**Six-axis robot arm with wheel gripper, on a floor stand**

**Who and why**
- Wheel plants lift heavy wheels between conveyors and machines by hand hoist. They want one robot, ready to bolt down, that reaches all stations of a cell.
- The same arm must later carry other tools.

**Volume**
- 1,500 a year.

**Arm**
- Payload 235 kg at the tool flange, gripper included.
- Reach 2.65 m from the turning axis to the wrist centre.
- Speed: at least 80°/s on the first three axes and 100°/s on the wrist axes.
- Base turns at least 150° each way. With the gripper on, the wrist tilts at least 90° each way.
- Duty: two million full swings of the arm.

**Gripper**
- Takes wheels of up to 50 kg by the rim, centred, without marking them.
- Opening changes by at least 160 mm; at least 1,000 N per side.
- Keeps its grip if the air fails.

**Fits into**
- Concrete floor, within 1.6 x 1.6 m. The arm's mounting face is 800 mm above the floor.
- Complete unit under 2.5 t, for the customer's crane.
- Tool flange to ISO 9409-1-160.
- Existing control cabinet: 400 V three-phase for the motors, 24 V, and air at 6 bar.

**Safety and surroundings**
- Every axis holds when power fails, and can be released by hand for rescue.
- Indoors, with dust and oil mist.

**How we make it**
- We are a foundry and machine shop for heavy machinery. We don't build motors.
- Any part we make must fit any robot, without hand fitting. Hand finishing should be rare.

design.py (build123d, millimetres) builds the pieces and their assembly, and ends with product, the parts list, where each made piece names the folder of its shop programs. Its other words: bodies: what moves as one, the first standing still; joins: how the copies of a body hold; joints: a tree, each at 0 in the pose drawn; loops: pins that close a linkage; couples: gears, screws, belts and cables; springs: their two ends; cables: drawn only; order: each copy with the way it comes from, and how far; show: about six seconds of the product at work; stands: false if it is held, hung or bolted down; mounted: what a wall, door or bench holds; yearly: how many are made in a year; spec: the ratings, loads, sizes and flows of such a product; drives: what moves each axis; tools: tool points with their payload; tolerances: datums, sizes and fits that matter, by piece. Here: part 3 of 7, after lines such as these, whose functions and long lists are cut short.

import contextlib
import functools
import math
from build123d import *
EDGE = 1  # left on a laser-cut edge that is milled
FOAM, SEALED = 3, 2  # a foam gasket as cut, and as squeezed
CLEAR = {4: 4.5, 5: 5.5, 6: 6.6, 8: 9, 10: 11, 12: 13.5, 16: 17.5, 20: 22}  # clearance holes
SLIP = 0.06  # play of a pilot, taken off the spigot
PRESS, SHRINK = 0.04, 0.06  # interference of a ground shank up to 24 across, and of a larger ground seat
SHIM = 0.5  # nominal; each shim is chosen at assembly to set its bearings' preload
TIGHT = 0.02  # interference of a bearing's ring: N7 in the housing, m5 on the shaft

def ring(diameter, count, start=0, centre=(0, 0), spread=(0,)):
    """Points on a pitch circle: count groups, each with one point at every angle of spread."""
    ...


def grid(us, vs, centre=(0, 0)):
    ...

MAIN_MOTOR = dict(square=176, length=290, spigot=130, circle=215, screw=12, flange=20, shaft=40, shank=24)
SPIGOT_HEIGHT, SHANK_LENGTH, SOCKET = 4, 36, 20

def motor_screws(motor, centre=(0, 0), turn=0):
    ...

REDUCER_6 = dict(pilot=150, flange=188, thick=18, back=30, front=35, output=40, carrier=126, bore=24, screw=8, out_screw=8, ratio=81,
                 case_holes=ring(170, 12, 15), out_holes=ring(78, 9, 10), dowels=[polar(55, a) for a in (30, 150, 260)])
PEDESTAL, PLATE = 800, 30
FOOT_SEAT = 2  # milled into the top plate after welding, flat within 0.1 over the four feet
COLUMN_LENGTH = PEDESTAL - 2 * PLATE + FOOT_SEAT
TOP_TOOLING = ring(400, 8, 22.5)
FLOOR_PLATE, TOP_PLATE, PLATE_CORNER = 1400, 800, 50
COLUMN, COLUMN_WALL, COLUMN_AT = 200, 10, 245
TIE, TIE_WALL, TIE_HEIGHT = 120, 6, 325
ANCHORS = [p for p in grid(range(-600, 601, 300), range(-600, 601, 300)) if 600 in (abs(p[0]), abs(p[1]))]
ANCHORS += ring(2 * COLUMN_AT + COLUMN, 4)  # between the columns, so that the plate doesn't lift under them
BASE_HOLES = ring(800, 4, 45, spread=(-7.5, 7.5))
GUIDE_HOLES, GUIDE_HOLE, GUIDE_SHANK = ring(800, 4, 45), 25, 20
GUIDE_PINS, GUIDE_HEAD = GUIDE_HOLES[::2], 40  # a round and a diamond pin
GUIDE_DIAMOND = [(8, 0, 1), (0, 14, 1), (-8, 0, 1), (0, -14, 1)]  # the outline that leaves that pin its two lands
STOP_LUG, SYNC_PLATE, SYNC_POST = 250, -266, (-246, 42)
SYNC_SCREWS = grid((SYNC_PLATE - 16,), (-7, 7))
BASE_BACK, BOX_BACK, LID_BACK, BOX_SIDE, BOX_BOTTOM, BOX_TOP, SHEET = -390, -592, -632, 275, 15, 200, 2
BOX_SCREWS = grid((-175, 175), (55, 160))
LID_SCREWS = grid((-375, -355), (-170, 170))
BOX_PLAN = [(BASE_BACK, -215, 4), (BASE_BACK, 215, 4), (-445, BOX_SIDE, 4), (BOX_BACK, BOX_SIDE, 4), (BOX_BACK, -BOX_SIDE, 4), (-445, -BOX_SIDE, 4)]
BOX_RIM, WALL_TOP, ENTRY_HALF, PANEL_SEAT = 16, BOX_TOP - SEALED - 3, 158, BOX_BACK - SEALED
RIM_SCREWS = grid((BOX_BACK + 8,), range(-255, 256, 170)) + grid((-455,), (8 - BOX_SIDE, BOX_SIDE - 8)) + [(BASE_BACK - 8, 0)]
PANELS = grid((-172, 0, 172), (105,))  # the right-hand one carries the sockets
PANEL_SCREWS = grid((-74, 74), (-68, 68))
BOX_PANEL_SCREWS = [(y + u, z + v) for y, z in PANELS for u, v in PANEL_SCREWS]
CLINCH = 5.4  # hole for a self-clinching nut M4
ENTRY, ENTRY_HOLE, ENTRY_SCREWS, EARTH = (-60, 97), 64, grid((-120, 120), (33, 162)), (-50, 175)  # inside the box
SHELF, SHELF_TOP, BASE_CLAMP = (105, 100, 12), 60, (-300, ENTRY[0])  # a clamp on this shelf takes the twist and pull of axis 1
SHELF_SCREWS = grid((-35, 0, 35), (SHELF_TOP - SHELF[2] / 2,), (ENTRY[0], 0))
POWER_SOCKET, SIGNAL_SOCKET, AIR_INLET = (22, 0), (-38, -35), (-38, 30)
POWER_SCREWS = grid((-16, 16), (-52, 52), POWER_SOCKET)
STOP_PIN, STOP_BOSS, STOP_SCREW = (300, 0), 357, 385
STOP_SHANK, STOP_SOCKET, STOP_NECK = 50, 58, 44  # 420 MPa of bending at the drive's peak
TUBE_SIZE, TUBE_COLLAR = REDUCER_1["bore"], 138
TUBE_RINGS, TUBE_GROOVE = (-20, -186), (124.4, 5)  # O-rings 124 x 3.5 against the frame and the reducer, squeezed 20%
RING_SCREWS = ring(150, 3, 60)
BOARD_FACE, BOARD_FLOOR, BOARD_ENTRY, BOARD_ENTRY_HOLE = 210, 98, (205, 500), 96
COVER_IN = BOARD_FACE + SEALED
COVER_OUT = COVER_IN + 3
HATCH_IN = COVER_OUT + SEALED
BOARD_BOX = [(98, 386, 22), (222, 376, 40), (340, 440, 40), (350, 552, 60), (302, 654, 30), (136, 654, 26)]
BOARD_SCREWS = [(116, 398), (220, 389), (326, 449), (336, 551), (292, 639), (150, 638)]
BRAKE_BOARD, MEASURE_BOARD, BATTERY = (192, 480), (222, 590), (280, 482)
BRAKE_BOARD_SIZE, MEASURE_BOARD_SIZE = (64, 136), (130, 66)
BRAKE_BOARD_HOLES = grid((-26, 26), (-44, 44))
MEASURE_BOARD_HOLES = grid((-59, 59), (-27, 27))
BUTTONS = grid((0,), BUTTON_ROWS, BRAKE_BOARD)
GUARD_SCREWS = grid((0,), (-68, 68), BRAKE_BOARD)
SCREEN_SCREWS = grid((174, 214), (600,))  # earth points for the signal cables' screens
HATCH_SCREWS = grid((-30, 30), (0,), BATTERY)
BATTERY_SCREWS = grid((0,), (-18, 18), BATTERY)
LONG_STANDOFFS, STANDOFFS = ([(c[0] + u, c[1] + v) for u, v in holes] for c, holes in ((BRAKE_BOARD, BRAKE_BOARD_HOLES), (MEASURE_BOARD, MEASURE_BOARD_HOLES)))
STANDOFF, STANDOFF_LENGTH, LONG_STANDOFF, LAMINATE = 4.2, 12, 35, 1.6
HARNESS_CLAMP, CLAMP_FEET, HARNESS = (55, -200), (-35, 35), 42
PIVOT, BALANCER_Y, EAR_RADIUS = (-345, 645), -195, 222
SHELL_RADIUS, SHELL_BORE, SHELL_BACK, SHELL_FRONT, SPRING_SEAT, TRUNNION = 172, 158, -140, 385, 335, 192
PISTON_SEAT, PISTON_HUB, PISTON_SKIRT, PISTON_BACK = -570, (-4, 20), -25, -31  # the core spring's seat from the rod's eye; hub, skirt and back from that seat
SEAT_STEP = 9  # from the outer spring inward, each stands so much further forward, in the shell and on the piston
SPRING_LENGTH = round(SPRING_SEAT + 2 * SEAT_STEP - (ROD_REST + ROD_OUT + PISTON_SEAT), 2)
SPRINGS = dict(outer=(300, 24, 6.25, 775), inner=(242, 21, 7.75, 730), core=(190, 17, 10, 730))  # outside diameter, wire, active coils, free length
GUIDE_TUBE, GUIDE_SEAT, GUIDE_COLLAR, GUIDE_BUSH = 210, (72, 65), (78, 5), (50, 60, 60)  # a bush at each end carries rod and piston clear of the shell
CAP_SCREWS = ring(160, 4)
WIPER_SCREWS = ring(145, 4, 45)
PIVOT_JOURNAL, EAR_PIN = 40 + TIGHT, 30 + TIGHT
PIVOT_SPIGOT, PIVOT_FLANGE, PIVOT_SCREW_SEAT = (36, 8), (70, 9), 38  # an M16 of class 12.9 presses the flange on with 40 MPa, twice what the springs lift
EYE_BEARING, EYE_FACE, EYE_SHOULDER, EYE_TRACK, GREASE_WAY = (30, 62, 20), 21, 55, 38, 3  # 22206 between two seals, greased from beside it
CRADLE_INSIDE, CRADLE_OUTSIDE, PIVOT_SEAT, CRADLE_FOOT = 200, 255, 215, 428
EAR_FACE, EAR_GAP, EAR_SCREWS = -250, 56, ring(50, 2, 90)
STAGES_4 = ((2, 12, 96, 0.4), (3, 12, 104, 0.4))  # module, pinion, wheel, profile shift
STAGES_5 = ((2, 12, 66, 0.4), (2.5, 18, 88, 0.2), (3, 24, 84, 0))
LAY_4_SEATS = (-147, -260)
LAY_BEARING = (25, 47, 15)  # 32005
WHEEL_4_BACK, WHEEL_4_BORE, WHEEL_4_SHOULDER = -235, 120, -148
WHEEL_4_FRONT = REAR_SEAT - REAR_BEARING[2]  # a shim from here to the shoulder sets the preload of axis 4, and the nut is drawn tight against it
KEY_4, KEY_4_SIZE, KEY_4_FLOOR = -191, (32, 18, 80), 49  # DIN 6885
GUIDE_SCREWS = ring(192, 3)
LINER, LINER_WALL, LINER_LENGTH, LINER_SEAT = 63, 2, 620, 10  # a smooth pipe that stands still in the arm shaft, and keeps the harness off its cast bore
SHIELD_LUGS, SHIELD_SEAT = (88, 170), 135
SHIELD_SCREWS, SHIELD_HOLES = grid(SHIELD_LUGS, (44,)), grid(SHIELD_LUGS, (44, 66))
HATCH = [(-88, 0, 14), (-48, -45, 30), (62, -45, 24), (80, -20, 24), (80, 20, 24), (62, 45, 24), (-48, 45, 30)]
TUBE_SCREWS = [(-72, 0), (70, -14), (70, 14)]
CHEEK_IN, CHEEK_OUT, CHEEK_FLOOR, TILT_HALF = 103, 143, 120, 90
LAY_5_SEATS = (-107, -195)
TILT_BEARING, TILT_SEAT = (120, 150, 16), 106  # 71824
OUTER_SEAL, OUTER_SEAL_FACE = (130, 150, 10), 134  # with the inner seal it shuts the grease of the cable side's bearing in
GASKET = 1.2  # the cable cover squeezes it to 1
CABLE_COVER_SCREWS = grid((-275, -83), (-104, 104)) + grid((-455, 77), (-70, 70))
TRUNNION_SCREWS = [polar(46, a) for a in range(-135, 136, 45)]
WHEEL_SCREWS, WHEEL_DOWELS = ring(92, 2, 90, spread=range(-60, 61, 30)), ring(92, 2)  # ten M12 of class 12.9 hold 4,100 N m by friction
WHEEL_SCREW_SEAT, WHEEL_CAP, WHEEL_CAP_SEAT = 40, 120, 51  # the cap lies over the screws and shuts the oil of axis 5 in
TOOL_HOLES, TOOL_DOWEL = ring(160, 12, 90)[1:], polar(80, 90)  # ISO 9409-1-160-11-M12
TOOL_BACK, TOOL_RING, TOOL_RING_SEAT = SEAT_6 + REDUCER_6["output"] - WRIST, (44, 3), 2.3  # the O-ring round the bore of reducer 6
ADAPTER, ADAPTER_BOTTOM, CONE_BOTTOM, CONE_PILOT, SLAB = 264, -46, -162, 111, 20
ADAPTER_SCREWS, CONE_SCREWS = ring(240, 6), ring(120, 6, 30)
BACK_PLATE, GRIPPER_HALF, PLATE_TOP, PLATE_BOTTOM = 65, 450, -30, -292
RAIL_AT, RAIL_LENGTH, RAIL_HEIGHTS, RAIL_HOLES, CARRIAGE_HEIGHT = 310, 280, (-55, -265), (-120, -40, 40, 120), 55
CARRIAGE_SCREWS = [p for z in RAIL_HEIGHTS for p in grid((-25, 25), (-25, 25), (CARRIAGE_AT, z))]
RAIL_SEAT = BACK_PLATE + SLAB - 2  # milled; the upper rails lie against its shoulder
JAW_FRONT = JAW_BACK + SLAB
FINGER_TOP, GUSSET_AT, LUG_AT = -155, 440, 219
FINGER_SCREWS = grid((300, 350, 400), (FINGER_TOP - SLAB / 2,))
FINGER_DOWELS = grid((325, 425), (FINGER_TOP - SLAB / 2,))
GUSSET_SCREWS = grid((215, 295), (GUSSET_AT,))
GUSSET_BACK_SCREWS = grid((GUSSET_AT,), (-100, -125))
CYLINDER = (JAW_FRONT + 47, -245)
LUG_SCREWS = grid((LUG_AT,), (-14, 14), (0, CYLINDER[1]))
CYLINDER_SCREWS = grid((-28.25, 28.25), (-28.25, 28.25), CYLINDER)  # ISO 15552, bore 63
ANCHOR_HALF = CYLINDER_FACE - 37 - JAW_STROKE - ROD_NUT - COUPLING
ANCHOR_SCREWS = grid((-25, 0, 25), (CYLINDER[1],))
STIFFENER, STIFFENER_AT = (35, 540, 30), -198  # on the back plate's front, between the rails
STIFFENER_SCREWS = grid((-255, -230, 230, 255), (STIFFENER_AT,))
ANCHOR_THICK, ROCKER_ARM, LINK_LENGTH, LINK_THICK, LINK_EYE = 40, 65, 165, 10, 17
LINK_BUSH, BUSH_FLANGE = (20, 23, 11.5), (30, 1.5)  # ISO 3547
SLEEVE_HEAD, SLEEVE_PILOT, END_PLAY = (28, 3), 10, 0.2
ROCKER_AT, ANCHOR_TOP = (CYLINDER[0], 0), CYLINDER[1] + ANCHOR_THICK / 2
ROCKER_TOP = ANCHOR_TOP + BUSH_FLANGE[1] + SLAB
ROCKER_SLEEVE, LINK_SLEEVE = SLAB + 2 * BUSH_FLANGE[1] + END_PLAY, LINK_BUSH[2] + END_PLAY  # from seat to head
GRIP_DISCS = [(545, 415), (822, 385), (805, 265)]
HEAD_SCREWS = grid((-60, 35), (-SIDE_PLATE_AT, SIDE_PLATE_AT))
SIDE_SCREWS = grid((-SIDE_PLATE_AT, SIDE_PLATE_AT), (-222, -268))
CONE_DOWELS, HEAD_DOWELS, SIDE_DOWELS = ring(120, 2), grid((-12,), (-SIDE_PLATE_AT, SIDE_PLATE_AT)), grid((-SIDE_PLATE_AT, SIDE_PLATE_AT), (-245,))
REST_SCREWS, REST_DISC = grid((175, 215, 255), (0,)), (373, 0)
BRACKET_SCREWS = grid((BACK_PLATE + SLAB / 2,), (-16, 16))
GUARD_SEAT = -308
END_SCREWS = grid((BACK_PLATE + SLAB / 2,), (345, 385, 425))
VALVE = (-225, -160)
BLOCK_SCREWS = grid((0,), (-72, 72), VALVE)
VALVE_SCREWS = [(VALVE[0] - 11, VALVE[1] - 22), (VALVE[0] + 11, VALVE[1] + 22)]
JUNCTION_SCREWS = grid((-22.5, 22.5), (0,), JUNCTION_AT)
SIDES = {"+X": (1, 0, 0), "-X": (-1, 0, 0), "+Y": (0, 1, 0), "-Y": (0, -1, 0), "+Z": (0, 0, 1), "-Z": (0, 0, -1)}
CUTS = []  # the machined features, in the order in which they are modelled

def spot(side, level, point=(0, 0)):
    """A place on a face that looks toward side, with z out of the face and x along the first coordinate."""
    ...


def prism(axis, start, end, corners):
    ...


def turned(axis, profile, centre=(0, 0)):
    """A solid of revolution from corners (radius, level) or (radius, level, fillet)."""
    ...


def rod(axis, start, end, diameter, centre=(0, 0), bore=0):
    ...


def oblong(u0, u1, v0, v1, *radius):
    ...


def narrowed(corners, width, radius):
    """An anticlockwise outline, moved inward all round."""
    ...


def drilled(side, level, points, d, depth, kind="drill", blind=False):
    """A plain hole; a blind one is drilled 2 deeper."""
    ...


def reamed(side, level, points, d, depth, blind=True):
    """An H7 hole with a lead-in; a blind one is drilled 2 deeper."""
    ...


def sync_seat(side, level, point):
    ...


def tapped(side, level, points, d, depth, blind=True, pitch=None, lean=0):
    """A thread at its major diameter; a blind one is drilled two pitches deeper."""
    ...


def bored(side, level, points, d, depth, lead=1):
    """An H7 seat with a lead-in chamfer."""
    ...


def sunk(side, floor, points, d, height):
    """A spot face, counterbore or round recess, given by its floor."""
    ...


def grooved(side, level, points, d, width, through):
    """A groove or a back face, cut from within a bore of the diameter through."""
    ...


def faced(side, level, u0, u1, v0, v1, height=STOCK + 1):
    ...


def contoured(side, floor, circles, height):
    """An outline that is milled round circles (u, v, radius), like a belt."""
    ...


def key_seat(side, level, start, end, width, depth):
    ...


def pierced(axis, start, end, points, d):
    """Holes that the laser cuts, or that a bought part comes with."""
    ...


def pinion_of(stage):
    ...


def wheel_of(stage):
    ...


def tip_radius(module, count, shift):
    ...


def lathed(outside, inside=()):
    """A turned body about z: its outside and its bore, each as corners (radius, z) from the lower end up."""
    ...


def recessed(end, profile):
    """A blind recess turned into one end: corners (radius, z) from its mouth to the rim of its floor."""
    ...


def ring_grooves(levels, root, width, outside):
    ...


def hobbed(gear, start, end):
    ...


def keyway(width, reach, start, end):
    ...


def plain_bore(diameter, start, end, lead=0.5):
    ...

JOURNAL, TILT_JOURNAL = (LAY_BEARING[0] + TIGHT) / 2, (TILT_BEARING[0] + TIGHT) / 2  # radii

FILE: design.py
WHEEL_SEATS = ((28, SHRINK), (60, 0.09))  # bore and interference; the second holds 1,860 N m by friction, against 800 at the peak of axis 5


def layshaft(gear, length, teeth, seat, key_at, key_width):
    """Journal, wheel seat, pinion, collar and journal, from z = 0 up; a seat larger than the bearing's inner ring has a collar before it too."""
    tip, width, radius, collar = tip_radius(*gear), LAY_BEARING[2], sum(seat) / 2, 15
    lead = [(collar, width), (collar, width + 2), (radius - 0.3, width + 2), (radius, width + 3)] if radius > collar else [(radius - 0.3, width), (radius, width + 1)]
    with BuildPart() as shaft:
        lathed([(12, 0), (JOURNAL, 1), (JOURNAL, width), *lead, (radius, teeth[0]), (tip, teeth[0]), (tip, teeth[1]),
                (collar, teeth[1]), (collar, length - width), (JOURNAL, length - width), (JOURNAL, length - 1), (12, length)])
        hobbed(gear, *teeth)
        key_seat("+X", radius, (0, key_at - 10 + key_width / 2), (0, key_at + 10 - key_width / 2), key_width, (key_width + seat[1]) / 2)
    return shaft.part


def make_layshaft_4():
    return layshaft(pinion_of(STAGES_4[1]), LAY_4_SEATS[0] - LAY_4_SEATS[1], (45, 92), WHEEL_SEATS[0], 31, 8)


def make_first_layshaft_5():
    return layshaft(pinion_of(STAGES_5[1]), LAY_5_SEATS[0] - LAY_5_SEATS[1], (45, 71), WHEEL_SEATS[0], 31, 8)


def make_second_layshaft_5():
    return layshaft(pinion_of(STAGES_5[2]), LAY_5_SEATS[0] - LAY_5_SEATS[1], (39, 71), WHEEL_SEATS[1], 28, 10)


def keyed_wheel(gear, seat, hub, key_width):
    """20 wide, with a hub that bears on the pinion beside it; keyway to DIN 6885."""
    tip, bore = tip_radius(*gear), seat[0]
    with BuildPart() as wheel:
        lathed([(tip, 0), (tip, 20), (bore / 2 + 12, 20), (bore / 2 + 12, hub)], plain_bore(bore, 0, hub))
        hobbed(gear, 0, 20)
        keyway(key_width, bore / 2 + 3.3, 0, hub)
    return wheel.part


def make_first_wheel_4():
    return keyed_wheel(wheel_of(STAGES_4[0]), WHEEL_SEATS[0], 24, 8)


def make_first_wheel_5():
    return keyed_wheel(wheel_of(STAGES_5[0]), WHEEL_SEATS[0], 26, 8)


def make_second_wheel_5():
    return keyed_wheel(wheel_of(STAGES_5[1]), WHEEL_SEATS[1], 21, 10)


def make_main_wheel_4():
    """Shrunk onto the arm shaft, where it holds 3,500 N m before its key bears."""
    gear, length = wheel_of(STAGES_4[1]), WHEEL_4_FRONT - WHEEL_4_BACK
    with BuildPart() as wheel:
        lathed([(tip_radius(*gear), 0), (tip_radius(*gear), 38), (75, 38), (75, length - 3), (72, length)], plain_bore(WHEEL_4_BORE, 0, length, 1))
        hobbed(gear, 0, 38)
        drilled("-Z", 0, ring(216, 10, 18), 50, 38)  # lightening holes
        keyway(KEY_4_SIZE[0], KEY_4_FLOOR + KEY_4_SIZE[1] + 0.4, 0, length)
    return wheel.part


def make_main_wheel_5():
    """Its hub is the trunnion of the tilt housing, on whose face z = 0 lies."""
    gear, shoulder, cap = wheel_of(STAGES_5[2]), TILT_SEAT + TILT_BEARING[2] - TILT_HALF, WHEEL_CAP / 2
    with BuildPart() as wheel:
        lathed([(29, -5), (30 - SLIP / 2, -4), (30 - SLIP / 2, 0), (59.3, 0), (TILT_JOURNAL, 2), (TILT_JOURNAL, shoulder), (65, shoulder), (65, 35), (tip_radius(*gear), 35), (tip_radius(*gear), 63)],
               [(21.5, -5), (21.5, WHEEL_SCREW_SEAT), (56, WHEEL_SCREW_SEAT), (56, WHEEL_CAP_SEAT), (cap, WHEEL_CAP_SEAT), (cap, 62), (cap + 1, 63)])
        hobbed(gear, 35, 63)
        drilled("-Z", 0, WHEEL_SCREWS, CLEAR[12], WHEEL_SCREW_SEAT)
        reamed("-Z", 0, WHEEL_DOWELS, 12, 13)
        drilled("-Z", 35, ring(180, 10, 18), 36, 28)  # lightening holes
    return wheel.part


# ======== Turned pieces ========
def make_cable_trunnion():
    """The bearing's outer seal runs on its rim."""
    shoulder, track, rim = TILT_SEAT + TILT_BEARING[2] + SHIM - TILT_HALF, OUTER_SEAL[0] / 2, OUTER_SEAL_FACE + 2 - TILT_HALF
    with BuildPart() as trunnion:
        lathed([(29, -5), (30 - SLIP / 2, -4), (30 - SLIP / 2, 0), (59.3, 0), (TILT_JOURNAL, 2), (TILT_JOURNAL, shoulder), (track, shoulder), (track, rim - 2), (track - 1, rim)],
               [(27, -5), (25, -3), (25, 32), (33, 40), (56, 40), (56, rim - 1), (57, rim)])
        drilled("+Z", 40, TRUNNION_SCREWS, CLEAR[10], 40)
    return trunnion.part


def make_tool_disc():
    """z = 0 is the tool flange: ISO 9409-1-160-11-M12, with its centring bore of 100 H7. Its solid web is the lid of the oil room of axis 6."""
    back, pilot, seal = TOOL_BACK, REDUCER_6["carrier"] / 2, TOOL_RING[0] / 2 + TOOL_RING[1]
    with BuildPart() as disc:
        lathed([(69, back - 3), (70, back - 2), (70, -22), (99, -22), (100, -21), (100, -1), (99, 0)])
        recessed("+Z", [(51, 0), (50, -1), (50, -8), (47, -8), (47, -17)])
        recessed("-Z", [(pilot + 0.5, back - 3), (pilot, back - 2.5), (pilot, back), (seal, back), (seal, back + TOOL_RING_SEAT)])
        drilled("+Z", -17, REDUCER_6["out_holes"], CLEAR[8], 15)
        tapped("+Z", 0, TOOL_HOLES, 12, 22, False)
        reamed("+Z", 0, [TOOL_DOWEL], 12, 13)
        reamed("-Z", back, REDUCER_6["dowels"], 8, 13)
        sync_seat("-Y", -100, (0, -11))
    return disc.part


def make_protection_tube():
    """Guides the harness through axis 1, and is the inner wall of its oil room."""
    radius = TUBE_SIZE / 2 - 0.1
    with BuildPart() as tube:
        lathed([(radius - 1, -225), (radius, -222), (radius, 0), (TUBE_COLLAR / 2, 0), (TUBE_COLLAR / 2, 6)], plain_bore(116, -225, 6, 3))
        ring_grooves(TUBE_RINGS, *TUBE_GROOVE, TUBE_SIZE)
    return tube.part


def make_stop_pin():
    """Holds the drive's peak torque; a crash at speed bends it, and it is changed. Its set screw stands in the neck."""
    shank, top, neck = (STOP_SHANK - SLIP) / 2, STOP_SOCKET - 2, STOP_SCREW - STOP_BOSS
    with BuildPart() as pin:
        lathed([(19, -147), (21, -145), (21, -92), (27, -76), (27, 0), (shank + 0.8, 0), (shank, 0.8), (shank, top - 1), (shank - 1, top)])
        ring_grooves((neck - 2.5, neck + 2.5), STOP_NECK, 6, STOP_SHANK)
    return pin.part


def make_guide_pin():
    """Pressed into the pedestal; its cone leads the base's foot down onto it."""
    shank, pilot = (GUIDE_SHANK + PRESS) / 2, (GUIDE_HOLE - SLIP) / 2
    with BuildPart() as pin:
        lathed([(shank - 0.7, -18), (shank, -16), (shank, 0), (pilot, 0), (pilot, 25), (pilot - 4, GUIDE_HEAD)])
    return pin.part


def make_diamond_guide_pin():
    """Relieved along x, toward the round pin: it only clocks the base."""
    with BuildPart() as pin:
        add(make_guide_pin())
        contoured("+Z", 0, GUIDE_DIAMOND, GUIDE_HEAD)
    return pin.part


def make_cable_guide():
    """The bell mouth through which the harness enters the arm shaft; its nose carries the liner, and stays 5 clear of the shaft's cast bore."""
    socket, throat = LINER / 2 + 0.1, LINER / 2 - LINER_WALL
    with BuildPart() as guide:
        lathed([(34, -40), (35, -38), (35, 0), (109, 0), (109, 10), (86, 10), (84, 20)],
               [(socket + 0.4, -40), (socket, -39), (socket, -LINER_SEAT), (throat, -LINER_SEAT), (throat, -6), (31, 0), (36, 10), (52, 20)])
        contoured("+Z", -1, [circle for p in GUIDE_SCREWS for circle in ((*p, 12), (0, 0, 87))], 11)
        drilled("+Z", 10, GUIDE_SCREWS, CLEAR[8], 10)
    return guide.part


def make_cable_liner():
    with BuildPart() as liner:
        with BuildSketch():
            Circle(LINER / 2)
            Circle(LINER / 2 - LINER_WALL, mode=Mode.SUBTRACT)
        extrude(amount=LINER_LENGTH)
    return liner.part


def make_pivot_pin():
    """z = 0 is the face of the balancer's boss, to which a screw down its middle draws the flange. A puller in its thread draws it, with the bearing."""
    spigot, flange, end = (PIVOT_SPIGOT[0] + PRESS) / 2, PIVOT_FLANGE[0] / 2, PIVOT_SEAT + 23 - TRUNNION
    nose, shoulder = -PIVOT_SPIGOT[1], PIVOT_FLANGE[1]
    with BuildPart() as pin:
        lathed([(spigot - 0.5, nose), (spigot, nose + 1), (spigot, 0), (flange, 0), (flange, shoulder - 1), (flange - 1, shoulder), (PIVOT_JOURNAL / 2, shoulder), (PIVOT_JOURNAL / 2, end - 2), (19.3, end)])
        sunk("+Z", PIVOT_SCREW_SEAT, [(0, 0)], 26, end - PIVOT_SCREW_SEAT)
        drilled("+Z", PIVOT_SCREW_SEAT, [(0, 0)], CLEAR[16], PIVOT_SCREW_SEAT - nose)
        tapped("+Z", PIVOT_SCREW_SEAT, [(0, 0)], 20, 20)
    return pin.part


def make_pivot_spacer():
    length = PIVOT_SEAT - TRUNNION - PIVOT_FLANGE[1]
    with BuildPart() as spacer:
        lathed([(27, 0), (27.5, 1), (27.5, length - 1), (27, length)], plain_bore(40.1, 0, length))
    return spacer.part


def make_guide_tube():
    """z = 0 is the shell's front, where the wiper flange holds the collar down. Each bush lies against a shoulder, in an H7 seat."""
    seat, collar, bush, length = (GUIDE_SEAT[0] + PRESS) / 2, GUIDE_COLLAR[0] / 2, GUIDE_BUSH[1] / 2, GUIDE_BUSH[2]
    with BuildPart() as tube:
        lathed([(34.5, -GUIDE_TUBE), (35, 0.5 - GUIDE_TUBE), (35, -GUIDE_SEAT[1] - 2), (seat, -GUIDE_SEAT[1]), (seat, -GUIDE_COLLAR[1]), (collar, -GUIDE_COLLAR[1]), (collar, 0)],
               [(bush + 1, -GUIDE_TUBE), (bush, 1 - GUIDE_TUBE), (bush, length - GUIDE_TUBE), (26.5, length - GUIDE_TUBE), (26.5, -length), (bush, -length), (bush, -1), (bush + 1, 0)])
    return tube.part


def make_ear_pin():
    """Two screws through its flange keep it in the ear; grease goes from its nipple through the outer spacer to the bearing."""
    outlet = EAR_FACE - BALANCER_Y + EYE_BEARING[2] / 2 + GREASE_WAY
    with BuildPart() as pin:
        lathed([(14.3, -102), (EAR_PIN / 2, -100), (EAR_PIN / 2, 0), (32, 0), (32, 4), (30, 6)])
        drilled("+Z", 6, EAR_SCREWS, CLEAR[6], 6)
        drilled("+Z", 6, [(0, 0)], 5, 7 - outlet, blind=True)
        tapped("+Z", 6, [(0, 0)], 6, 8)
        drilled("+X", 16, [(0, outlet)], GREASE_WAY, 16)
    return pin.part


def make_ear_spacer():
    """z = 0 lies on the bearing; the eye's seal runs on its outside."""
    length, track = (EAR_GAP - EYE_BEARING[2]) / 2 - 0.1, EYE_TRACK / 2
    with BuildPart() as spacer:
        lathed([(track - 0.5, 0), (track, 0.5), (track, length - 0.5), (track - 0.5, length)], [(16, 0), (16, 5), (15.05, 6), (15.05, length - 0.5), (15.55, length)])
        drilled("+X", track, [(0, GREASE_WAY)], GREASE_WAY, 4)
    return spacer.part


def make_piston():
    """z = 0 is the core spring's seat; a spigot centres each spring. With the rod unpinned, the skirt rests on the cover and cages them."""
    back, front = PISTON_HUB
    outer, inner, core = (outside / 2 - wire - 0.5 for outside, wire, *_ in SPRINGS.values())
    first, second = -2 * SEAT_STEP, -SEAT_STEP
    with BuildPart() as piston:
        lathed([(139, PISTON_BACK), (140, PISTON_BACK + 1), (140, PISTON_SKIRT), (153, PISTON_SKIRT), (154, PISTON_SKIRT + 1), (154, first - 1.5), (152.5, first), (outer, first),
                (outer, second - 1), (outer - 1, second), (inner, second), (inner, -1), (inner - 1, 0), (core, 0), (core, front - 3), (core - 3, front)],
               [(52, PISTON_BACK), (46, back), *plain_bore(36.2, back, front)])
    return piston.part


ROD_END, ROD_SHOULDER = PISTON_SEAT - 48, PISTON_SEAT + PISTON_HUB[1]
ROD_PROFILE = [(14, ROD_END), (18, ROD_END + 4), (18, ROD_SHOULDER), (24, ROD_SHOULDER), (25 - SLIP / 2, ROD_SHOULDER + 1), (25 - SLIP / 2, -54)]

ROD_THREAD = dict(male=True, d=36, pitch=3, **{"from": [ROD_END + 2, 0, 0], "to": [ROD_SHOULDER - 18, 0, 0]})


@functools.cache
def rod_forging():
    with BuildPart() as body:
        add(turned("X", [(0, ROD_END), (21, ROD_END), (21, ROD_SHOULDER - 8), (27, ROD_SHOULDER - 2), (27, -60), (17, -44), (17, -38), (0, -38)]))
        add(prism("Z", -30, 30, [(ROD_END + 3, -30), (0, -30), (0, 30), (ROD_END + 3, 30), (ROD_END, 0)]), mode=Mode.INTERSECT)  # draft on the end
        add(turned("Y", [(0, -EYE_FACE - 2), (43.5, -EYE_FACE - 2, 3), (46, 0), (43.5, EYE_FACE + 2, 3), (0, EYE_FACE + 2)]))
    return body.part


def make_piston_rod():
    """Forged with its eye, at x = 0; its diameter holds over the chrome."""
    _, outside, width = EYE_BEARING
    with BuildPart() as piston_rod:
        add(rod_forging())
        add(turned("X", [(0, ROD_PROFILE[0][1]), *ROD_PROFILE, (60, -54), (60, 60), (0, 60)]), mode=Mode.INTERSECT)
        drilled("-X", ROD_END, [(0, 0)], 8, 8, "jig")  # centre hole
        sunk("-Y", -EYE_FACE, [(0, 0)], 90, 3)
        bored("-Y", -EYE_FACE, [(0, 0)], outside - TIGHT, EYE_FACE + width / 2)
        grooved("-Y", -width / 2 - 2.15, [(0, 0)], 65, 2.15, outside)  # DIN 472, 62 x 2
        sunk("+Y", EYE_FACE, [(0, 0)], 90, 3)
        bored("+Y", EYE_FACE, [(0, 0)], EYE_SHOULDER, EYE_FACE - width / 2 + 1)
    return piston_rod.part


def make_balancer_cap():
    with BuildPart() as cap:
        lathed([(93, 0), (93, 5), (92, 6), (64, 6), (60, 12), (38, 12), (36, 15)])
        drilled("+Z", 6, CAP_SCREWS, CLEAR[8], 6)
        tapped("+Z", 15, [(0, 0)], 6, 8)
    return cap.part


def make_wiper_flange():
    with BuildPart() as flange:
        lathed([(88, 0), (88, 8), (87, 9), (40, 9), (37, 12)], [(31.5, 0), (31, 1), (31, 7), (26, 7), (26, 12)])
        drilled("+Z", 9, WIPER_SCREWS, CLEAR[8], 9)
    return flange.part


def make_adapter_plate():
    with BuildPart() as plate:
        lathed([(ADAPTER / 2 - 0.5, ADAPTER_BOTTOM), (ADAPTER / 2, ADAPTER_BOTTOM + 0.5), (ADAPTER / 2, -19), (ADAPTER / 2 - 1, -18), (100, -18), (100, 0), (50 - SLIP / 2, 0), (50 - SLIP / 2, 5), (49, 6)],
               [(CONE_PILOT + 1, ADAPTER_BOTTOM), (CONE_PILOT, ADAPTER_BOTTOM + 1), (CONE_PILOT, ADAPTER_BOTTOM + 5), (100, ADAPTER_BOTTOM + 5), (100, -28), (35, -28), (35, 6)])
        drilled("+Z", 0, TOOL_HOLES, CLEAR[12], 28)
        reamed("+Z", 0, [TOOL_DOWEL], 12, 13)
        drilled("+Z", -18, ADAPTER_SCREWS, CLEAR[10], -18 - ADAPTER_BOTTOM)
    return plate.part


CONE_PROFILE = [(95, CONE_BOTTOM), (130, -78), (ADAPTER / 2, -78), (ADAPTER / 2, ADAPTER_BOTTOM - 0.5), (ADAPTER / 2 - 0.5, ADAPTER_BOTTOM), (CONE_PILOT - SLIP / 2, ADAPTER_BOTTOM),
                (CONE_PILOT - SLIP / 2, ADAPTER_BOTTOM + 3), (CONE_PILOT - 1, ADAPTER_BOTTOM + 4)]


def cone_casting():
    return turned("Z", [(0, CONE_BOTTOM - 2), (96.5, CONE_BOTTOM - 2), (133.5, -80), (134.5, ADAPTER_BOTTOM + 2), (CONE_PILOT + 2.5, ADAPTER_BOTTOM + 2),
                        (CONE_PILOT + 2, ADAPTER_BOTTOM + 5), (106, ADAPTER_BOTTOM + 5), (104.5, -90, 30), (84, CONE_BOTTOM + 22, 6), (0, CONE_BOTTOM + 22)])


def make_adapter_cone():
    with BuildPart() as cone:
        lathed(CONE_PROFILE)
        add(cone_casting(), mode=Mode.INTERSECT)
        tapped("+Z", ADAPTER_BOTTOM, ADAPTER_SCREWS, 10, 22)
        tapped("-Z", CONE_BOTTOM, CONE_SCREWS, 12, 22, False)
        reamed("-Z", CONE_BOTTOM, CONE_DOWELS, 8, 13)
    return cone.part


def grip_disc(diameter, height):
    """A double cone that takes the rim of the work."""
    with BuildPart() as disc:
        lathed([(diameter * 0.2, 0), (diameter / 2, height / 2 - 1.5), (diameter / 2, height / 2 + 1.5), (diameter * 0.2, height)], [(CLEAR[8] / 2, 0), (CLEAR[8] / 2, height)])
    return disc.part


def make_grip_disc():
    return grip_disc(104, 32)


def make_rest_disc():
    return grip_disc(64, 22)


# ======== Sheet and plate ========
def blank(axis, start, end, corners, *windows):
    """A flat piece between two levels, with its windows."""
    CUTS.append(dict(kind="blank", axis=axis, start=start, end=end, outlines=[corners, *windows]))
    add(prism(axis, start, end, corners))
    for window in windows:
        add(prism(axis, start, end, window), mode=Mode.SUBTRACT)


def clipped_square(size):
    half, short = size / 2, size / 2 - PLATE_CORNER
    return [(-short, -half), (short, -half), (half, -short), (half, short), (short, half), (-short, half), (-half, short), (-half, -short)]


def make_floor_plate():
    with BuildPart() as plate:
        blank("Z", 0, PLATE, clipped_square(FLOOR_PLATE))
        drilled("+Z", PLATE, ANCHORS, CLEAR[16], PLATE)
    return plate.part


def make_top_plate():
    under = FOOT_SEAT - PLATE
    with BuildPart() as plate:
        blank("Z", under, FOOT_SEAT, clipped_square(TOP_PLATE))
        pierced("Z", under, FOOT_SEAT, [(0, 0)], 200)
        drilled("+Z", FOOT_SEAT, TOP_TOOLING, 8, PLATE, "jig")
        for x, y in grid((-1, 1), (-1, 1)):
            faced("+Z", 0, *sorted((x * 180, x * 460)), *sorted((y * 180, y * 460)))
        tapped("+Z", 0, BASE_HOLES, 24, -under, False)
        reamed("+Z", 0, GUIDE_PINS, GUIDE_SHANK, -under, False)
    return plate.part


def box_section(size, wall, length):
    with BuildPart() as tube:
        with BuildSketch():
            RectangleRounded(size, size, 2 * wall)
            RectangleRounded(size - 2 * wall, size - 2 * wall, wall, mode=Mode.SUBTRACT)
        extrude(amount=length)
        drilled("+X", size / 2, [(0, 40)], 6, wall)  # vent for welding
    return tube.part


def make_column():
    return box_section(COLUMN, COLUMN_WALL, COLUMN_LENGTH)


def make_tie():
    return box_section(TIE, TIE_WALL, 2 * COLUMN_AT - COLUMN)


def folded(axis, start, end, line, thickness=SHEET):
    """A strip bent along the corners of its middle line, with an inside radius of one thickness."""
    points = [Vector(p) for p in line]
    ways = [(b - a).normalized() for a, b in zip(points, points[1:])]
    flanks = []
    for s in (1, -1):
        flank = []
        for k, point in enumerate(points):
            before, after = ways[max(k - 1, 0)], ways[min(k, len(ways) - 1)]
            corner = point + Vector(0, 0, s * thickness / 2).cross(before + after) / (1 + before.dot(after))
            bend = [thickness * (1 if s * before.cross(after).Z > 0 else 2)] * (0 < k < len(ways))
            flank.append((corner.X, corner.Y, *bend))
        flanks += flank[::s]
    CUTS.append(dict(kind="fold", axis=axis, start=start, end=end, line=line, thickness=thickness))
    add(prism(axis, start, end, flanks))


def windows(side, level, outlines, depth=SHEET):
    """Openings that the laser cuts in one leg of a folded piece."""
    CUTS.append(dict(kind="window", side=side, level=level, outlines=outlines))
    add([prism(side, level, level - depth * sum(SIDES[side]), corners) for corners in outlines], mode=Mode.SUBTRACT)


def make_box_wall():
    half = [(BASE_BACK - 1, ENTRY_HALF), (BASE_BACK - 1, 215), (-445, BOX_SIDE - 1), (BOX_BACK + 1, BOX_SIDE - 1)]
    with BuildPart() as wall:
        folded("Z", BOX_BOTTOM, WALL_TOP, half + [(x, -y) for x, y in half[::-1]])
        windows("-X", BOX_BACK, [oblong(y - 62, y + 62, z - 62, z + 62, 12) for y, z in PANELS])
        drilled("+X", BASE_BACK, BOX_SCREWS, CLEAR[6], SHEET)
        drilled("-X", BOX_BACK, BOX_PANEL_SCREWS, CLINCH, SHEET)
    return wall.part


def make_box_floor():
    """Welded under the wall."""
    with BuildPart() as floor:
        blank("Z", BOX_BOTTOM - SHEET, BOX_BOTTOM, BOX_PLAN)
    return floor.part


def make_box_rim():
    """Welded on the wall, as the seat of the lid's gasket."""
    with BuildPart() as rim:
        blank("Z", WALL_TOP, WALL_TOP + 3, BOX_PLAN, narrowed(BOX_PLAN, BOX_RIM, 6))
        pierced("Z", WALL_TOP, WALL_TOP + 3, RIM_SCREWS, CLINCH)
    return rim.part


def foam_gasket(axis, start, outline, window, screws, d):
    with BuildPart() as gasket:
        blank(axis, start, start + FOAM, outline, window)
        pierced(axis, start, start + FOAM, screws, CLEAR[d])
    return gasket.part


def make_lid_gasket():
    return foam_gasket("Z", BOX_TOP - SEALED, BOX_PLAN, narrowed(BOX_PLAN, BOX_RIM, 6), RIM_SCREWS, 4)


PANEL_OUTLINE = oblong(-82, 82, -78, 78, 10)
HATCH_OUTLINE, HATCH_WINDOW = (oblong(BATTERY[0] - u, BATTERY[0] + u, BATTERY[1] - v, BATTERY[1] + v, r) for u, v, r in ((38, 36, 8), (21, 29, 3)))


def make_panel_gasket():
    return foam_gasket("X", -FOAM, PANEL_OUTLINE, oblong(-62, 62, -62, 62, 12), PANEL_SCREWS, 4)


def make_board_gasket():
    return foam_gasket("Y", BOARD_FACE, BOARD_BOX, narrowed(BOARD_BOX, 22, 20), BOARD_SCREWS, 6)


def make_hatch_gasket():
    return foam_gasket("Y", COVER_OUT, HATCH_OUTLINE, HATCH_WINDOW, HATCH_SCREWS, 4)


def make_box_lid():
    with BuildPart() as lid:
        half = [(-345, 200, 6), (BASE_BACK + 4, 218, 10), (-443, BOX_SIDE + 3, 10), (BOX_BACK - 10, BOX_SIDE + 3, 10), (LID_BACK, 252, 10)]
        blank("Z", BOX_TOP, BOX_TOP + 3, half + [(x, -y, r) for x, y, r in half[::-1]])
        pierced("Z", BOX_TOP, BOX_TOP + 3, LID_SCREWS, CLEAR[6])
        pierced("Z", BOX_TOP, BOX_TOP + 3, RIM_SCREWS, CLEAR[4])
    return lid.part


def make_entry_plate():
    """Welded in as the box's front wall; it carries the grommet and the clamp's shelf."""
    with BuildPart() as plate:
        blank("X", BASE_BACK - 3, BASE_BACK, oblong(-ENTRY_HALF, ENTRY_HALF, BOX_BOTTOM, WALL_TOP))
        pierced("X", BASE_BACK - 3, BASE_BACK, [ENTRY], ENTRY_HOLE)
        pierced("X", BASE_BACK - 3, BASE_BACK, ENTRY_SCREWS + SHELF_SCREWS + [EARTH], CLEAR[6])
    return plate.part


def make_clamp_shelf():
    """Reaches from the entry plate into the base's cable way."""
    with BuildPart() as shelf:
        with Locations((BASE_BACK, ENTRY[0], SHELF_TOP)):
            Box(*SHELF, align=(Align.MIN, Align.CENTER, Align.MAX))
        tapped("-X", BASE_BACK, SHELF_SCREWS, 6, 16)
        tapped("+Z", SHELF_TOP, grid((0,), CLAMP_FEET, BASE_CLAMP), 6, SHELF[2], False)
    return shelf.part


def make_blind_panel():
    with BuildPart() as panel:
        blank("X", -3, 0, PANEL_OUTLINE)
        pierced("X", -3, 0, PANEL_SCREWS, CLEAR[4])
    return panel.part


def make_socket_panel():
    with BuildPart() as panel:
        blank("X", -3, 0, PANEL_OUTLINE, oblong(POWER_SOCKET[0] - 18, POWER_SOCKET[0] + 18, -43, 43, 2))  # cut-out for a size 16B bulkhead housing
        pierced("X", -3, 0, PANEL_SCREWS, CLEAR[4])
        pierced("X", -3, 0, POWER_SCREWS, CLINCH)
        pierced("X", -3, 0, [SIGNAL_SOCKET, AIR_INLET], 20.4)
    return panel.part


def make_board_cover():
    with BuildPart() as cover:
        blank("Y", COVER_IN, COVER_OUT, BOARD_BOX, HATCH_WINDOW)
        pierced("Y", COVER_IN, COVER_OUT, BOARD_SCREWS, CLEAR[6])
        pierced("Y", COVER_IN, COVER_OUT, BUTTONS, 12.2)  # for 12 mm panel push buttons
        drilled("+Y", COVER_OUT, GUARD_SCREWS + SCREEN_SCREWS + HATCH_SCREWS, CLINCH, 3)
        drilled("+Y", COVER_OUT, STANDOFFS + LONG_STANDOFFS, STANDOFF, 3)
    return cover.part


def make_button_guard():
    x, z = BRAKE_BOARD
    with BuildPart() as guard:
        blank("Y", COVER_OUT, COVER_OUT + 3, oblong(x - 22, x + 22, z - 76, z + 76, 18), oblong(x - 11, x + 11, z - 61, z + 61, 10))
        pierced("Y", COVER_OUT, COVER_OUT + 3, GUARD_SCREWS, CLEAR[4])
    return guard.part


def make_battery_hatch():
    with BuildPart() as hatch:
        blank("Y", HATCH_IN, HATCH_IN + 3, HATCH_OUTLINE)
        pierced("Y", HATCH_IN, HATCH_IN + 3, HATCH_SCREWS + BATTERY_SCREWS, CLEAR[4])
    return hatch.part


def make_cover_gasket():
    with BuildPart() as gasket:
        blank("Y", CHEEK_OUT, CHEEK_OUT + GASKET, oblong(-495, 117, -117, 117, 116), oblong(-471, 93, -93, 93, 92))
        pierced("Y", CHEEK_OUT, CHEEK_OUT + GASKET, CABLE_COVER_SCREWS, CLEAR[8])
    return gasket.part


def make_tube_cover():
    with BuildPart() as cover:
        blank("Z", 0, 3, HATCH)
        pierced("Z", 0, 3, TUBE_SCREWS, CLEAR[5])
    return cover.part


def make_protection_ring():
    """Holds the protection tube down by its collar."""
    with BuildPart() as keeper:
        lathed([(81.5, 0), (81.5, 9), (80.5, 10)], [(TUBE_COLLAR / 2 + 1, 0), (TUBE_COLLAR / 2 + 0.5, 0.5), (TUBE_COLLAR / 2 + 0.5, 6), (58, 6), (58, 7), (61, 10)])
        drilled("+Z", 10, RING_SCREWS, CLEAR[6], 10)
    return keeper.part


def make_harness_clamp():
    side, top = HARNESS / 2 + SHEET / 2, HARNESS + SHEET / 2
    with BuildPart() as clamp:
        folded("Y", -12, 12, [(-45, SHEET / 2), (-side, SHEET / 2), (-side, top), (side, top), (side, SHEET / 2), (45, SHEET / 2)])
        drilled("+Z", SHEET, grid(CLAMP_FEET, (0,)), CLEAR[6], SHEET)
    return clamp.part


def make_sync_plate():
    """At the zero of axis 1 the frame's calibration seat is sighted through its slit."""
    with BuildPart() as plate:
        folded("Y", -15, 15, [(SYNC_PLATE - 25, STOP_LUG + SHEET / 2), (SYNC_PLATE, STOP_LUG + SHEET / 2), (SYNC_PLATE, STOP_LUG + 38)])
        windows("-X", SYNC_PLATE - SHEET / 2, [oblong(-1.5, 1.5, STOP_LUG + 22, STOP_LUG + 34, 1)])
        drilled("+Z", STOP_LUG + SHEET, SYNC_SCREWS, CLEAR[4], SHEET)
    return plate.part


def make_pad_plate():
    """Covers the mounting pad on the lower arm's front."""
    with BuildPart() as plate:
        blank("Z", 0, 3, oblong(-29, 29, -33, 33, 7))
        pierced("Z", 0, 3, [(0, 0)], CLEAR[8])
    return plate.part


def make_harness_shield():
    """Keeps the harness off the arm housing's side."""
    with BuildPart() as shield:
        blank("Y", SHIELD_SEAT, SHIELD_SEAT + 3, oblong(SHIELD_LUGS[0] - 12, SHIELD_LUGS[1] + 12, -45, 56, 6))
        pierced("Y", SHIELD_SEAT, SHIELD_SEAT + 3, SHIELD_SCREWS, CLEAR[8])
    return shield.part


# ======== Gripper plates ========
def make_back_plate():
    foot = [(-GRIPPER_HALF, PLATE_BOTTOM, 10), (310, PLATE_BOTTOM, 12), (326, GUARD_SEAT, 6), (GRIPPER_HALF, GUARD_SEAT, 10)]
    end = [(GRIPPER_HALF, PLATE_TOP, 10), (150, PLATE_TOP, 10), (150, CONE_BOTTOM - SLAB - 1, 12)]
    front = BACK_PLATE + SLAB
    with BuildPart() as plate:
        blank("X", BACK_PLATE, front, foot + end + [(-y, z, r) for y, z, r in end[::-1]], oblong(-405, -278, -236, -86, 12), oblong(278, 405, -236, -86, 12))
        for s in (-1, 1):
            faced("+X", RAIL_SEAT, *sorted((s * 90, s * 510)), RAIL_HEIGHTS[0] - RAIL_SECTION[0][0], 0)
            faced("+X", RAIL_SEAT, *sorted((s * 145, s * 510)), -330, RAIL_HEIGHTS[1] + RAIL_SECTION[0][0] + 2)
        tapped("+X", RAIL_SEAT, [(s * RAIL_AT + y, z) for s in (-1, 1) for y, z in grid(RAIL_HOLES, RAIL_HEIGHTS)], 8, RAIL_SEAT - BACK_PLATE, False)
        tapped("+X", front, BLOCK_SCREWS, 8, SLAB, False)
        tapped("+X", front, STIFFENER_SCREWS, 10, SLAB, False)
        reamed("+X", front, SIDE_DOWELS, 8, SLAB, False)
        drilled("+X", front, SIDE_SCREWS + ANCHOR_SCREWS, CLEAR[10], SLAB)
        tapped("-Z", PLATE_BOTTOM, BRACKET_SCREWS, 8, 18)
        tapped("-Z", GUARD_SEAT, END_SCREWS, 8, 18)
        tapped("-Y", -GRIPPER_HALF, grid((BACK_PLATE + SLAB / 2,), (-205, -175, -145, -115)), 6, 12)  # for a sensor bracket
    return plate.part


def make_stiffener():
    """Bridges the back plate's waist, which the grip bends."""
    depth = STIFFENER[0]
    with BuildPart() as bar:
        with Locations((BACK_PLATE + SLAB + depth / 2, 0, STIFFENER_AT)):
            Box(*STIFFENER)
        drilled("+X", BACK_PLATE + SLAB + depth, STIFFENER_SCREWS, CLEAR[10], depth)
    return bar.part


def make_head_plate():
    with BuildPart() as plate:
        blank("Z", CONE_BOTTOM - SLAB, CONE_BOTTOM, oblong(-95, BACK_PLATE + SLAB, -130, 130, 10))
        pierced("Z", CONE_BOTTOM - SLAB, CONE_BOTTOM, [(0, 0)], 60)
        drilled("+Z", CONE_BOTTOM, CONE_SCREWS, CLEAR[12], SLAB)
        drilled("+Z", CONE_BOTTOM, HEAD_SCREWS, CLEAR[10], SLAB)
        reamed("+Z", CONE_BOTTOM, CONE_DOWELS + HEAD_DOWELS, 8, SLAB, False)
    return plate.part


def make_side_plate():
    top = CONE_BOTTOM - SLAB
    with BuildPart() as plate:
        blank("Y", -SLAB / 2, SLAB / 2, [(-90, top + EDGE), (-90, -250, 10), (-20, PLATE_BOTTOM + 4, 10), (BACK_PLATE + EDGE, PLATE_BOTTOM + 4), (BACK_PLATE + EDGE, top + EDGE)])
        faced("+Z", top, -150, BACK_PLATE + 60, -40, 40)
        faced("+X", BACK_PLATE, -40, 40, PLATE_BOTTOM - 60, top + 60)
        reamed("+Z", top, [(HEAD_DOWELS[0][0], 0)], 8, 13)
        reamed("+X", BACK_PLATE, [(0, SIDE_DOWELS[0][1])], 8, 13)
        tapped("+Z", top, [(x, 0) for x, y in HEAD_SCREWS if y > 0], 10, 23)
        tapped("+X", BACK_PLATE, [(0, z) for y, z in SIDE_SCREWS if y > 0], 10, 23)
        tapped("+Y", SLAB / 2, JUNCTION_SCREWS, 6, SLAB, False)
    return plate.part


def make_jaw_plate():
    """Of the far jaw; turned over, it serves the near one."""
    with BuildPart() as plate:
        blank("X", -SLAB / 2, SLAB / 2, [(LUG_AT - 16, -304, 6), (GRIPPER_HALF, -304, 6), (GRIPPER_HALF, -16, 6), (335, -16, 10), (270, -140, 20), (LUG_AT - 16, -205, 10)])
        drilled("+X", SLAB / 2, CARRIAGE_SCREWS + FINGER_SCREWS + LUG_SCREWS + GUSSET_BACK_SCREWS, CLEAR[8], SLAB)
        reamed("+X", SLAB / 2, FINGER_DOWELS, 8, SLAB, False)
    return plate.part


def make_finger():
    with BuildPart() as finger:
        blank("Z", -SLAB / 2, SLAB / 2, [(JAW_FRONT - EDGE, 280), (260, 280, 60), (470, 380, 200), (745, 372, 60), (775, 235, 25), (838, 235, 25), (858, 425, 45), (600, GRIPPER_HALF, 200), (JAW_FRONT - EDGE, GRIPPER_HALF)])
        faced("-X", JAW_FRONT, 250, GRIPPER_HALF + 30, -40, 40)
        reamed("-X", JAW_FRONT, [(y, 0) for y, z in FINGER_DOWELS], 8, 13)
        drilled("+Z", SLAB / 2, GRIP_DISCS + GUSSET_SCREWS, CLEAR[8], SLAB)
        tapped("-X", JAW_FRONT, [(y, 0) for y, z in FINGER_SCREWS], 8, 23)
    return finger.part


def make_gusset():
    with BuildPart() as gusset:
        blank("Y", -SLAB / 2, SLAB / 2, [(JAW_FRONT - EDGE, FINGER_TOP - EDGE), (323, FINGER_TOP - EDGE), (323, -115), (190, -18), (JAW_FRONT - EDGE, -18)])
        faced("-Z", FINGER_TOP, JAW_FRONT - 60, 383, -40, 40)
        faced("-X", JAW_FRONT, -40, 40, FINGER_TOP - 60, 42)
        tapped("-Z", FINGER_TOP, [(x, 0) for x, y in GUSSET_SCREWS], 8, 23)
        tapped("-X", JAW_FRONT, [(0, z) for y, z in GUSSET_BACK_SCREWS], 8, 23)
    return gusset.part


def make_cylinder_lug():
    x, z = CYLINDER
    with BuildPart() as lug:
        blank("Y", -SLAB / 2, SLAB / 2, [(JAW_FRONT - EDGE, z - 42), (x + 42, z - 42, 8), (x + 42, ROCKER_TOP + EDGE, 8), (JAW_FRONT - EDGE, ROCKER_TOP + EDGE)])
        faced("+Z", ROCKER_TOP, JAW_FRONT - 60, x + 102, -40, 40)
        tapped("+Z", ROCKER_TOP, [(x, 0)], 10, 25, False)
        faced("-X", JAW_FRONT, -40, 40, z - 102, z + 102)
        pierced("Y", -SLAB / 2, SLAB / 2, [CYLINDER], 45.5)  # centring collar of an ISO 15552 cylinder, bore 63
        drilled("+Y", SLAB / 2, CYLINDER_SCREWS, CLEAR[8], SLAB)
        tapped("-X", JAW_FRONT, [(0, v) for y, v in LUG_SCREWS], 8, 18)
    return lug.part


def make_rod_anchor():
    with BuildPart() as anchor:
        add(prism("Z", ANCHOR_TOP - ANCHOR_THICK, ANCHOR_TOP, oblong(BACK_PLATE + SLAB, BACK_PLATE + SLAB + 140, -ANCHOR_HALF, ANCHOR_HALF)))
        bored("+Z", ANCHOR_TOP, [ROCKER_AT], LINK_BUSH[0], SLEEVE_PILOT, 0.5)
        tapped("+Z", ANCHOR_TOP - SLEEVE_PILOT, [ROCKER_AT], 10, ANCHOR_THICK - SLEEVE_PILOT, False)
        tapped("-X", BACK_PLATE + SLAB, ANCHOR_SCREWS, 10, 23)
        for side, s in (("-Y", -1), ("+Y", 1)):
            tapped(side, s * ANCHOR_HALF, [CYLINDER], 16, 28, pitch=1.5)
    return anchor.part


def make_jaw_link():
    with BuildPart() as link:
        blank("Z", 0, LINK_THICK, oblong(-LINK_EYE, LINK_LENGTH + LINK_EYE, -LINK_EYE, LINK_EYE, LINK_EYE - 2))
        reamed("+Z", LINK_THICK, grid((0, LINK_LENGTH), (0,)), LINK_BUSH[1], LINK_THICK, False)
    return link.part


def make_rocker():
    with BuildPart() as rocker:
        blank("Z", -SLAB, 0, oblong(-ROCKER_ARM - LINK_EYE, ROCKER_ARM + LINK_EYE, -LINK_EYE - 3, LINK_EYE + 3, LINK_EYE))
        reamed("+Z", 0, [(0, 0)], LINK_BUSH[1], SLAB, False)
        tapped("+Z", 0, ring(2 * ROCKER_ARM, 2), 10, SLAB, False)
    return rocker.part


def pivot_sleeve(start, end):
    """A headed journal that an M10 screw draws down on its seat."""
    journal, head, top = (LINK_BUSH[0] - SLIP) / 2, SLEEVE_HEAD[0] / 2, end + SLEEVE_HEAD[1]
    with BuildPart() as pivot:
        lathed([(journal - 0.5, start), (journal, start + 0.5), (journal, end), (head, end), (head, top - 0.5), (head - 0.5, top)], [(5.1, start), (5.1, top)])
    return pivot.part


def make_rocker_sleeve():
    return pivot_sleeve(-SLEEVE_PILOT, ROCKER_SLEEVE)


def make_link_sleeve():
    return pivot_sleeve(0, LINK_SLEEVE)


def make_bracket():
    with BuildPart() as bracket:
        blank("Z", PLATE_BOTTOM - 12, PLATE_BOTTOM, oblong(BACK_PLATE - 5, 280, -30, 30, 6))
        drilled("+Z", PLATE_BOTTOM, BRACKET_SCREWS + REST_SCREWS, CLEAR[8], 12)
    return bracket.part


def make_end_bracket():
    """Guards the far carriage from below."""
    with BuildPart() as bracket:
        blank("Z", GUARD_SEAT - 12, GUARD_SEAT, oblong(30, 182, 330, 440, 6))
        drilled("+Z", GUARD_SEAT, END_SCREWS, CLEAR[8], 12)
    return bracket.part


def make_rest_finger():
    with BuildPart() as finger:
        blank("Z", PLATE_BOTTOM, PLATE_BOTTOM + 10, oblong(155, REST_DISC[0] + 18, -18, 18, 10))
        tapped("+Z", PLATE_BOTTOM + 10, REST_SCREWS, 8, 10, False)
        drilled("+Z", PLATE_BOTTOM + 10, [REST_DISC], CLEAR[8], 10)
    return finger.part


def make_valve_block():
    """Stands the valve off the back plate; no air runs through it."""
    y, z = VALVE
    with BuildPart() as block:
        add(prism("X", BACK_PLATE - 40, BACK_PLATE, oblong(y - 20, y + 20, z - 85, z + 85)))
        drilled("-X", BACK_PLATE - 40, BLOCK_SCREWS, CLEAR[8], 40)
        tapped("-X", BACK_PLATE - 40, VALVE_SCREWS, 4, 12)
    return block.part


def coil_spring(which):
    outside, wire, *_ = SPRINGS[which]
    with BuildPart() as spring:
        with BuildSketch():
            Circle(outside / 2)
            Circle(outside / 2 - wire, mode=Mode.SUBTRACT)
        extrude(amount=SPRING_LENGTH)
    return spring.part


def make_outer_spring():
    return coil_spring("outer")


def make_inner_spring():
    return coil_spring("inner")


def make_core_spring():
    return coil_spring("core")


def circuit_board(size, holes):
    with BuildPart() as board:
        with BuildSketch():
            Rectangle(*size)
            with Locations(*holes):
                Circle(1.6, mode=Mode.SUBTRACT)
        extrude(amount=LAMINATE)
    return board.part


def make_brake_board():
    return circuit_board(BRAKE_BOARD_SIZE, BRAKE_BOARD_HOLES)


def make_measurement_board():
    return circuit_board(MEASURE_BOARD_SIZE, MEASURE_BOARD_HOLES)


def motor_stations(motor):
    """Where the stator, the brake and the resolver end, and the radius of the stator's outside and of the air gap."""
    length = motor["length"]
    return -round(0.62 * length), 42 - length, 16 - length, motor["square"] / 2 - 9, round(motor["square"] * 0.26)


def motor_case(motor):
    half, length, flange, screw = motor["square"] / 2, motor["length"], motor["flange"], motor["screw"]
    stator_end, brake_end, resolver_end, stator, gap = motor_stations(motor)
    flat = round(motor["circle"] / math.sqrt(8) - 0.95 * screw)

    def outline(h, f):
        """A square whose corners are cut away over the screws."""
        corner = [(h, f - 3, 4), (f + 1, f + 1, 0.9 * screw), (f - 3, h, 4)]
        return [(c * u - s * v, s * u + c * v, r) for c, s in ((1, 0), (0, 1), (-1, 0), (0, -1)) for u, v, r in corner]

    with BuildPart() as case:
        add(prism("Z", -flange, 0, oblong(-half, half, -half, half)) & rod("Z", -flange, 0, motor["circle"] + 1.75 * screw))
        add(prism("Z", -length, -flange, outline(half, flat)))
        add(rod("Z", 0, SPIGOT_HEIGHT, motor["spigot"] - SLIP))
        flute = [prism("Z", stator_end, -flange - 10, oblong(half - 2, half, v - 2, v + 2)) for s in (-1, 1) for v in (s * (flat - 12), s * (flat - 20), s * (flat - 28))]
        add([f.rotate(Axis.Z, a) for f in flute for a in range(0, 360, 90)], mode=Mode.SUBTRACT)
        for z in (stator_end - 12, 50 - length, 5 - length):  # seams of the end shield, the connection box and its lid
            add(prism("Z", z, z + 1.5, outline(half + 2, flat + 2)) - prism("Z", z, z + 1.5, outline(half - 1.5, flat - 1)), mode=Mode.SUBTRACT)
        glands = grid((-12, 12), (28 - length,)) if motor is MAIN_MOTOR else []
        add(prism("X", half - 3, half + (6 if glands else SOCKET), oblong(-27, 27, 10 - length, 46 - length, 10)))
        for p in glands:
            add([prism("X", half + 6, half + 14, ring(23, 6, 30, p)), turned("X", [(0, half + 14), (9.5, half + 14), (9.5, half + SOCKET, 2.5), (0, half + SOCKET)], p)])
        add([rod("Z", -length - 2, -length, 7, p) for p in ring(2 * half - 2, 8, 22.5)])
        if glands:
            add([rod("X", half + 6, half + 8, 7, (0, z - length)) for z in (15, 41)])  # screws of the gland plate
            with Locations(spot("-Y", -half, (0, -flange / 2))):  # plug of the oil escape hole
                add([rod("Z", -1, 0, 14, bore=12), hexagon(-4, 0, 5)], mode=Mode.SUBTRACT)
        add(turned("Z", [(0, 5), (motor["shaft"] / 2 + 0.5, 5), (motor["shaft"] / 2 + 0.5, -8), (motor["shaft"], -8), (motor["shaft"], -26), (stator, -26), (stator, stator_end - 4), (motor["shaft"], stator_end - 4), (motor["shaft"], stator_end - 20),
                         (stator - 8, stator_end - 20), (stator - 8, brake_end), (26, brake_end), (26, resolver_end), (20, resolver_end), (20, 8 - length), (0, 8 - length)]), mode=Mode.SUBTRACT)
        pierced("Z", -flange, 0, motor_screws(motor), CLEAR[screw])
    return case.part


def motor_stator(motor):
    end, _, _, outside, gap = motor_stations(motor)
    return turned("Z", [(gap + 4, -28), (outside - 5, -28, 4), (outside - 5, -44), (outside, -44), (outside, end + 16), (outside - 5, end + 16), (outside - 5, end, 4), (gap + 4, end), (gap + 4, end + 16), (gap + 0.5, end + 16), (gap + 0.5, -44), (gap + 4, -44)])
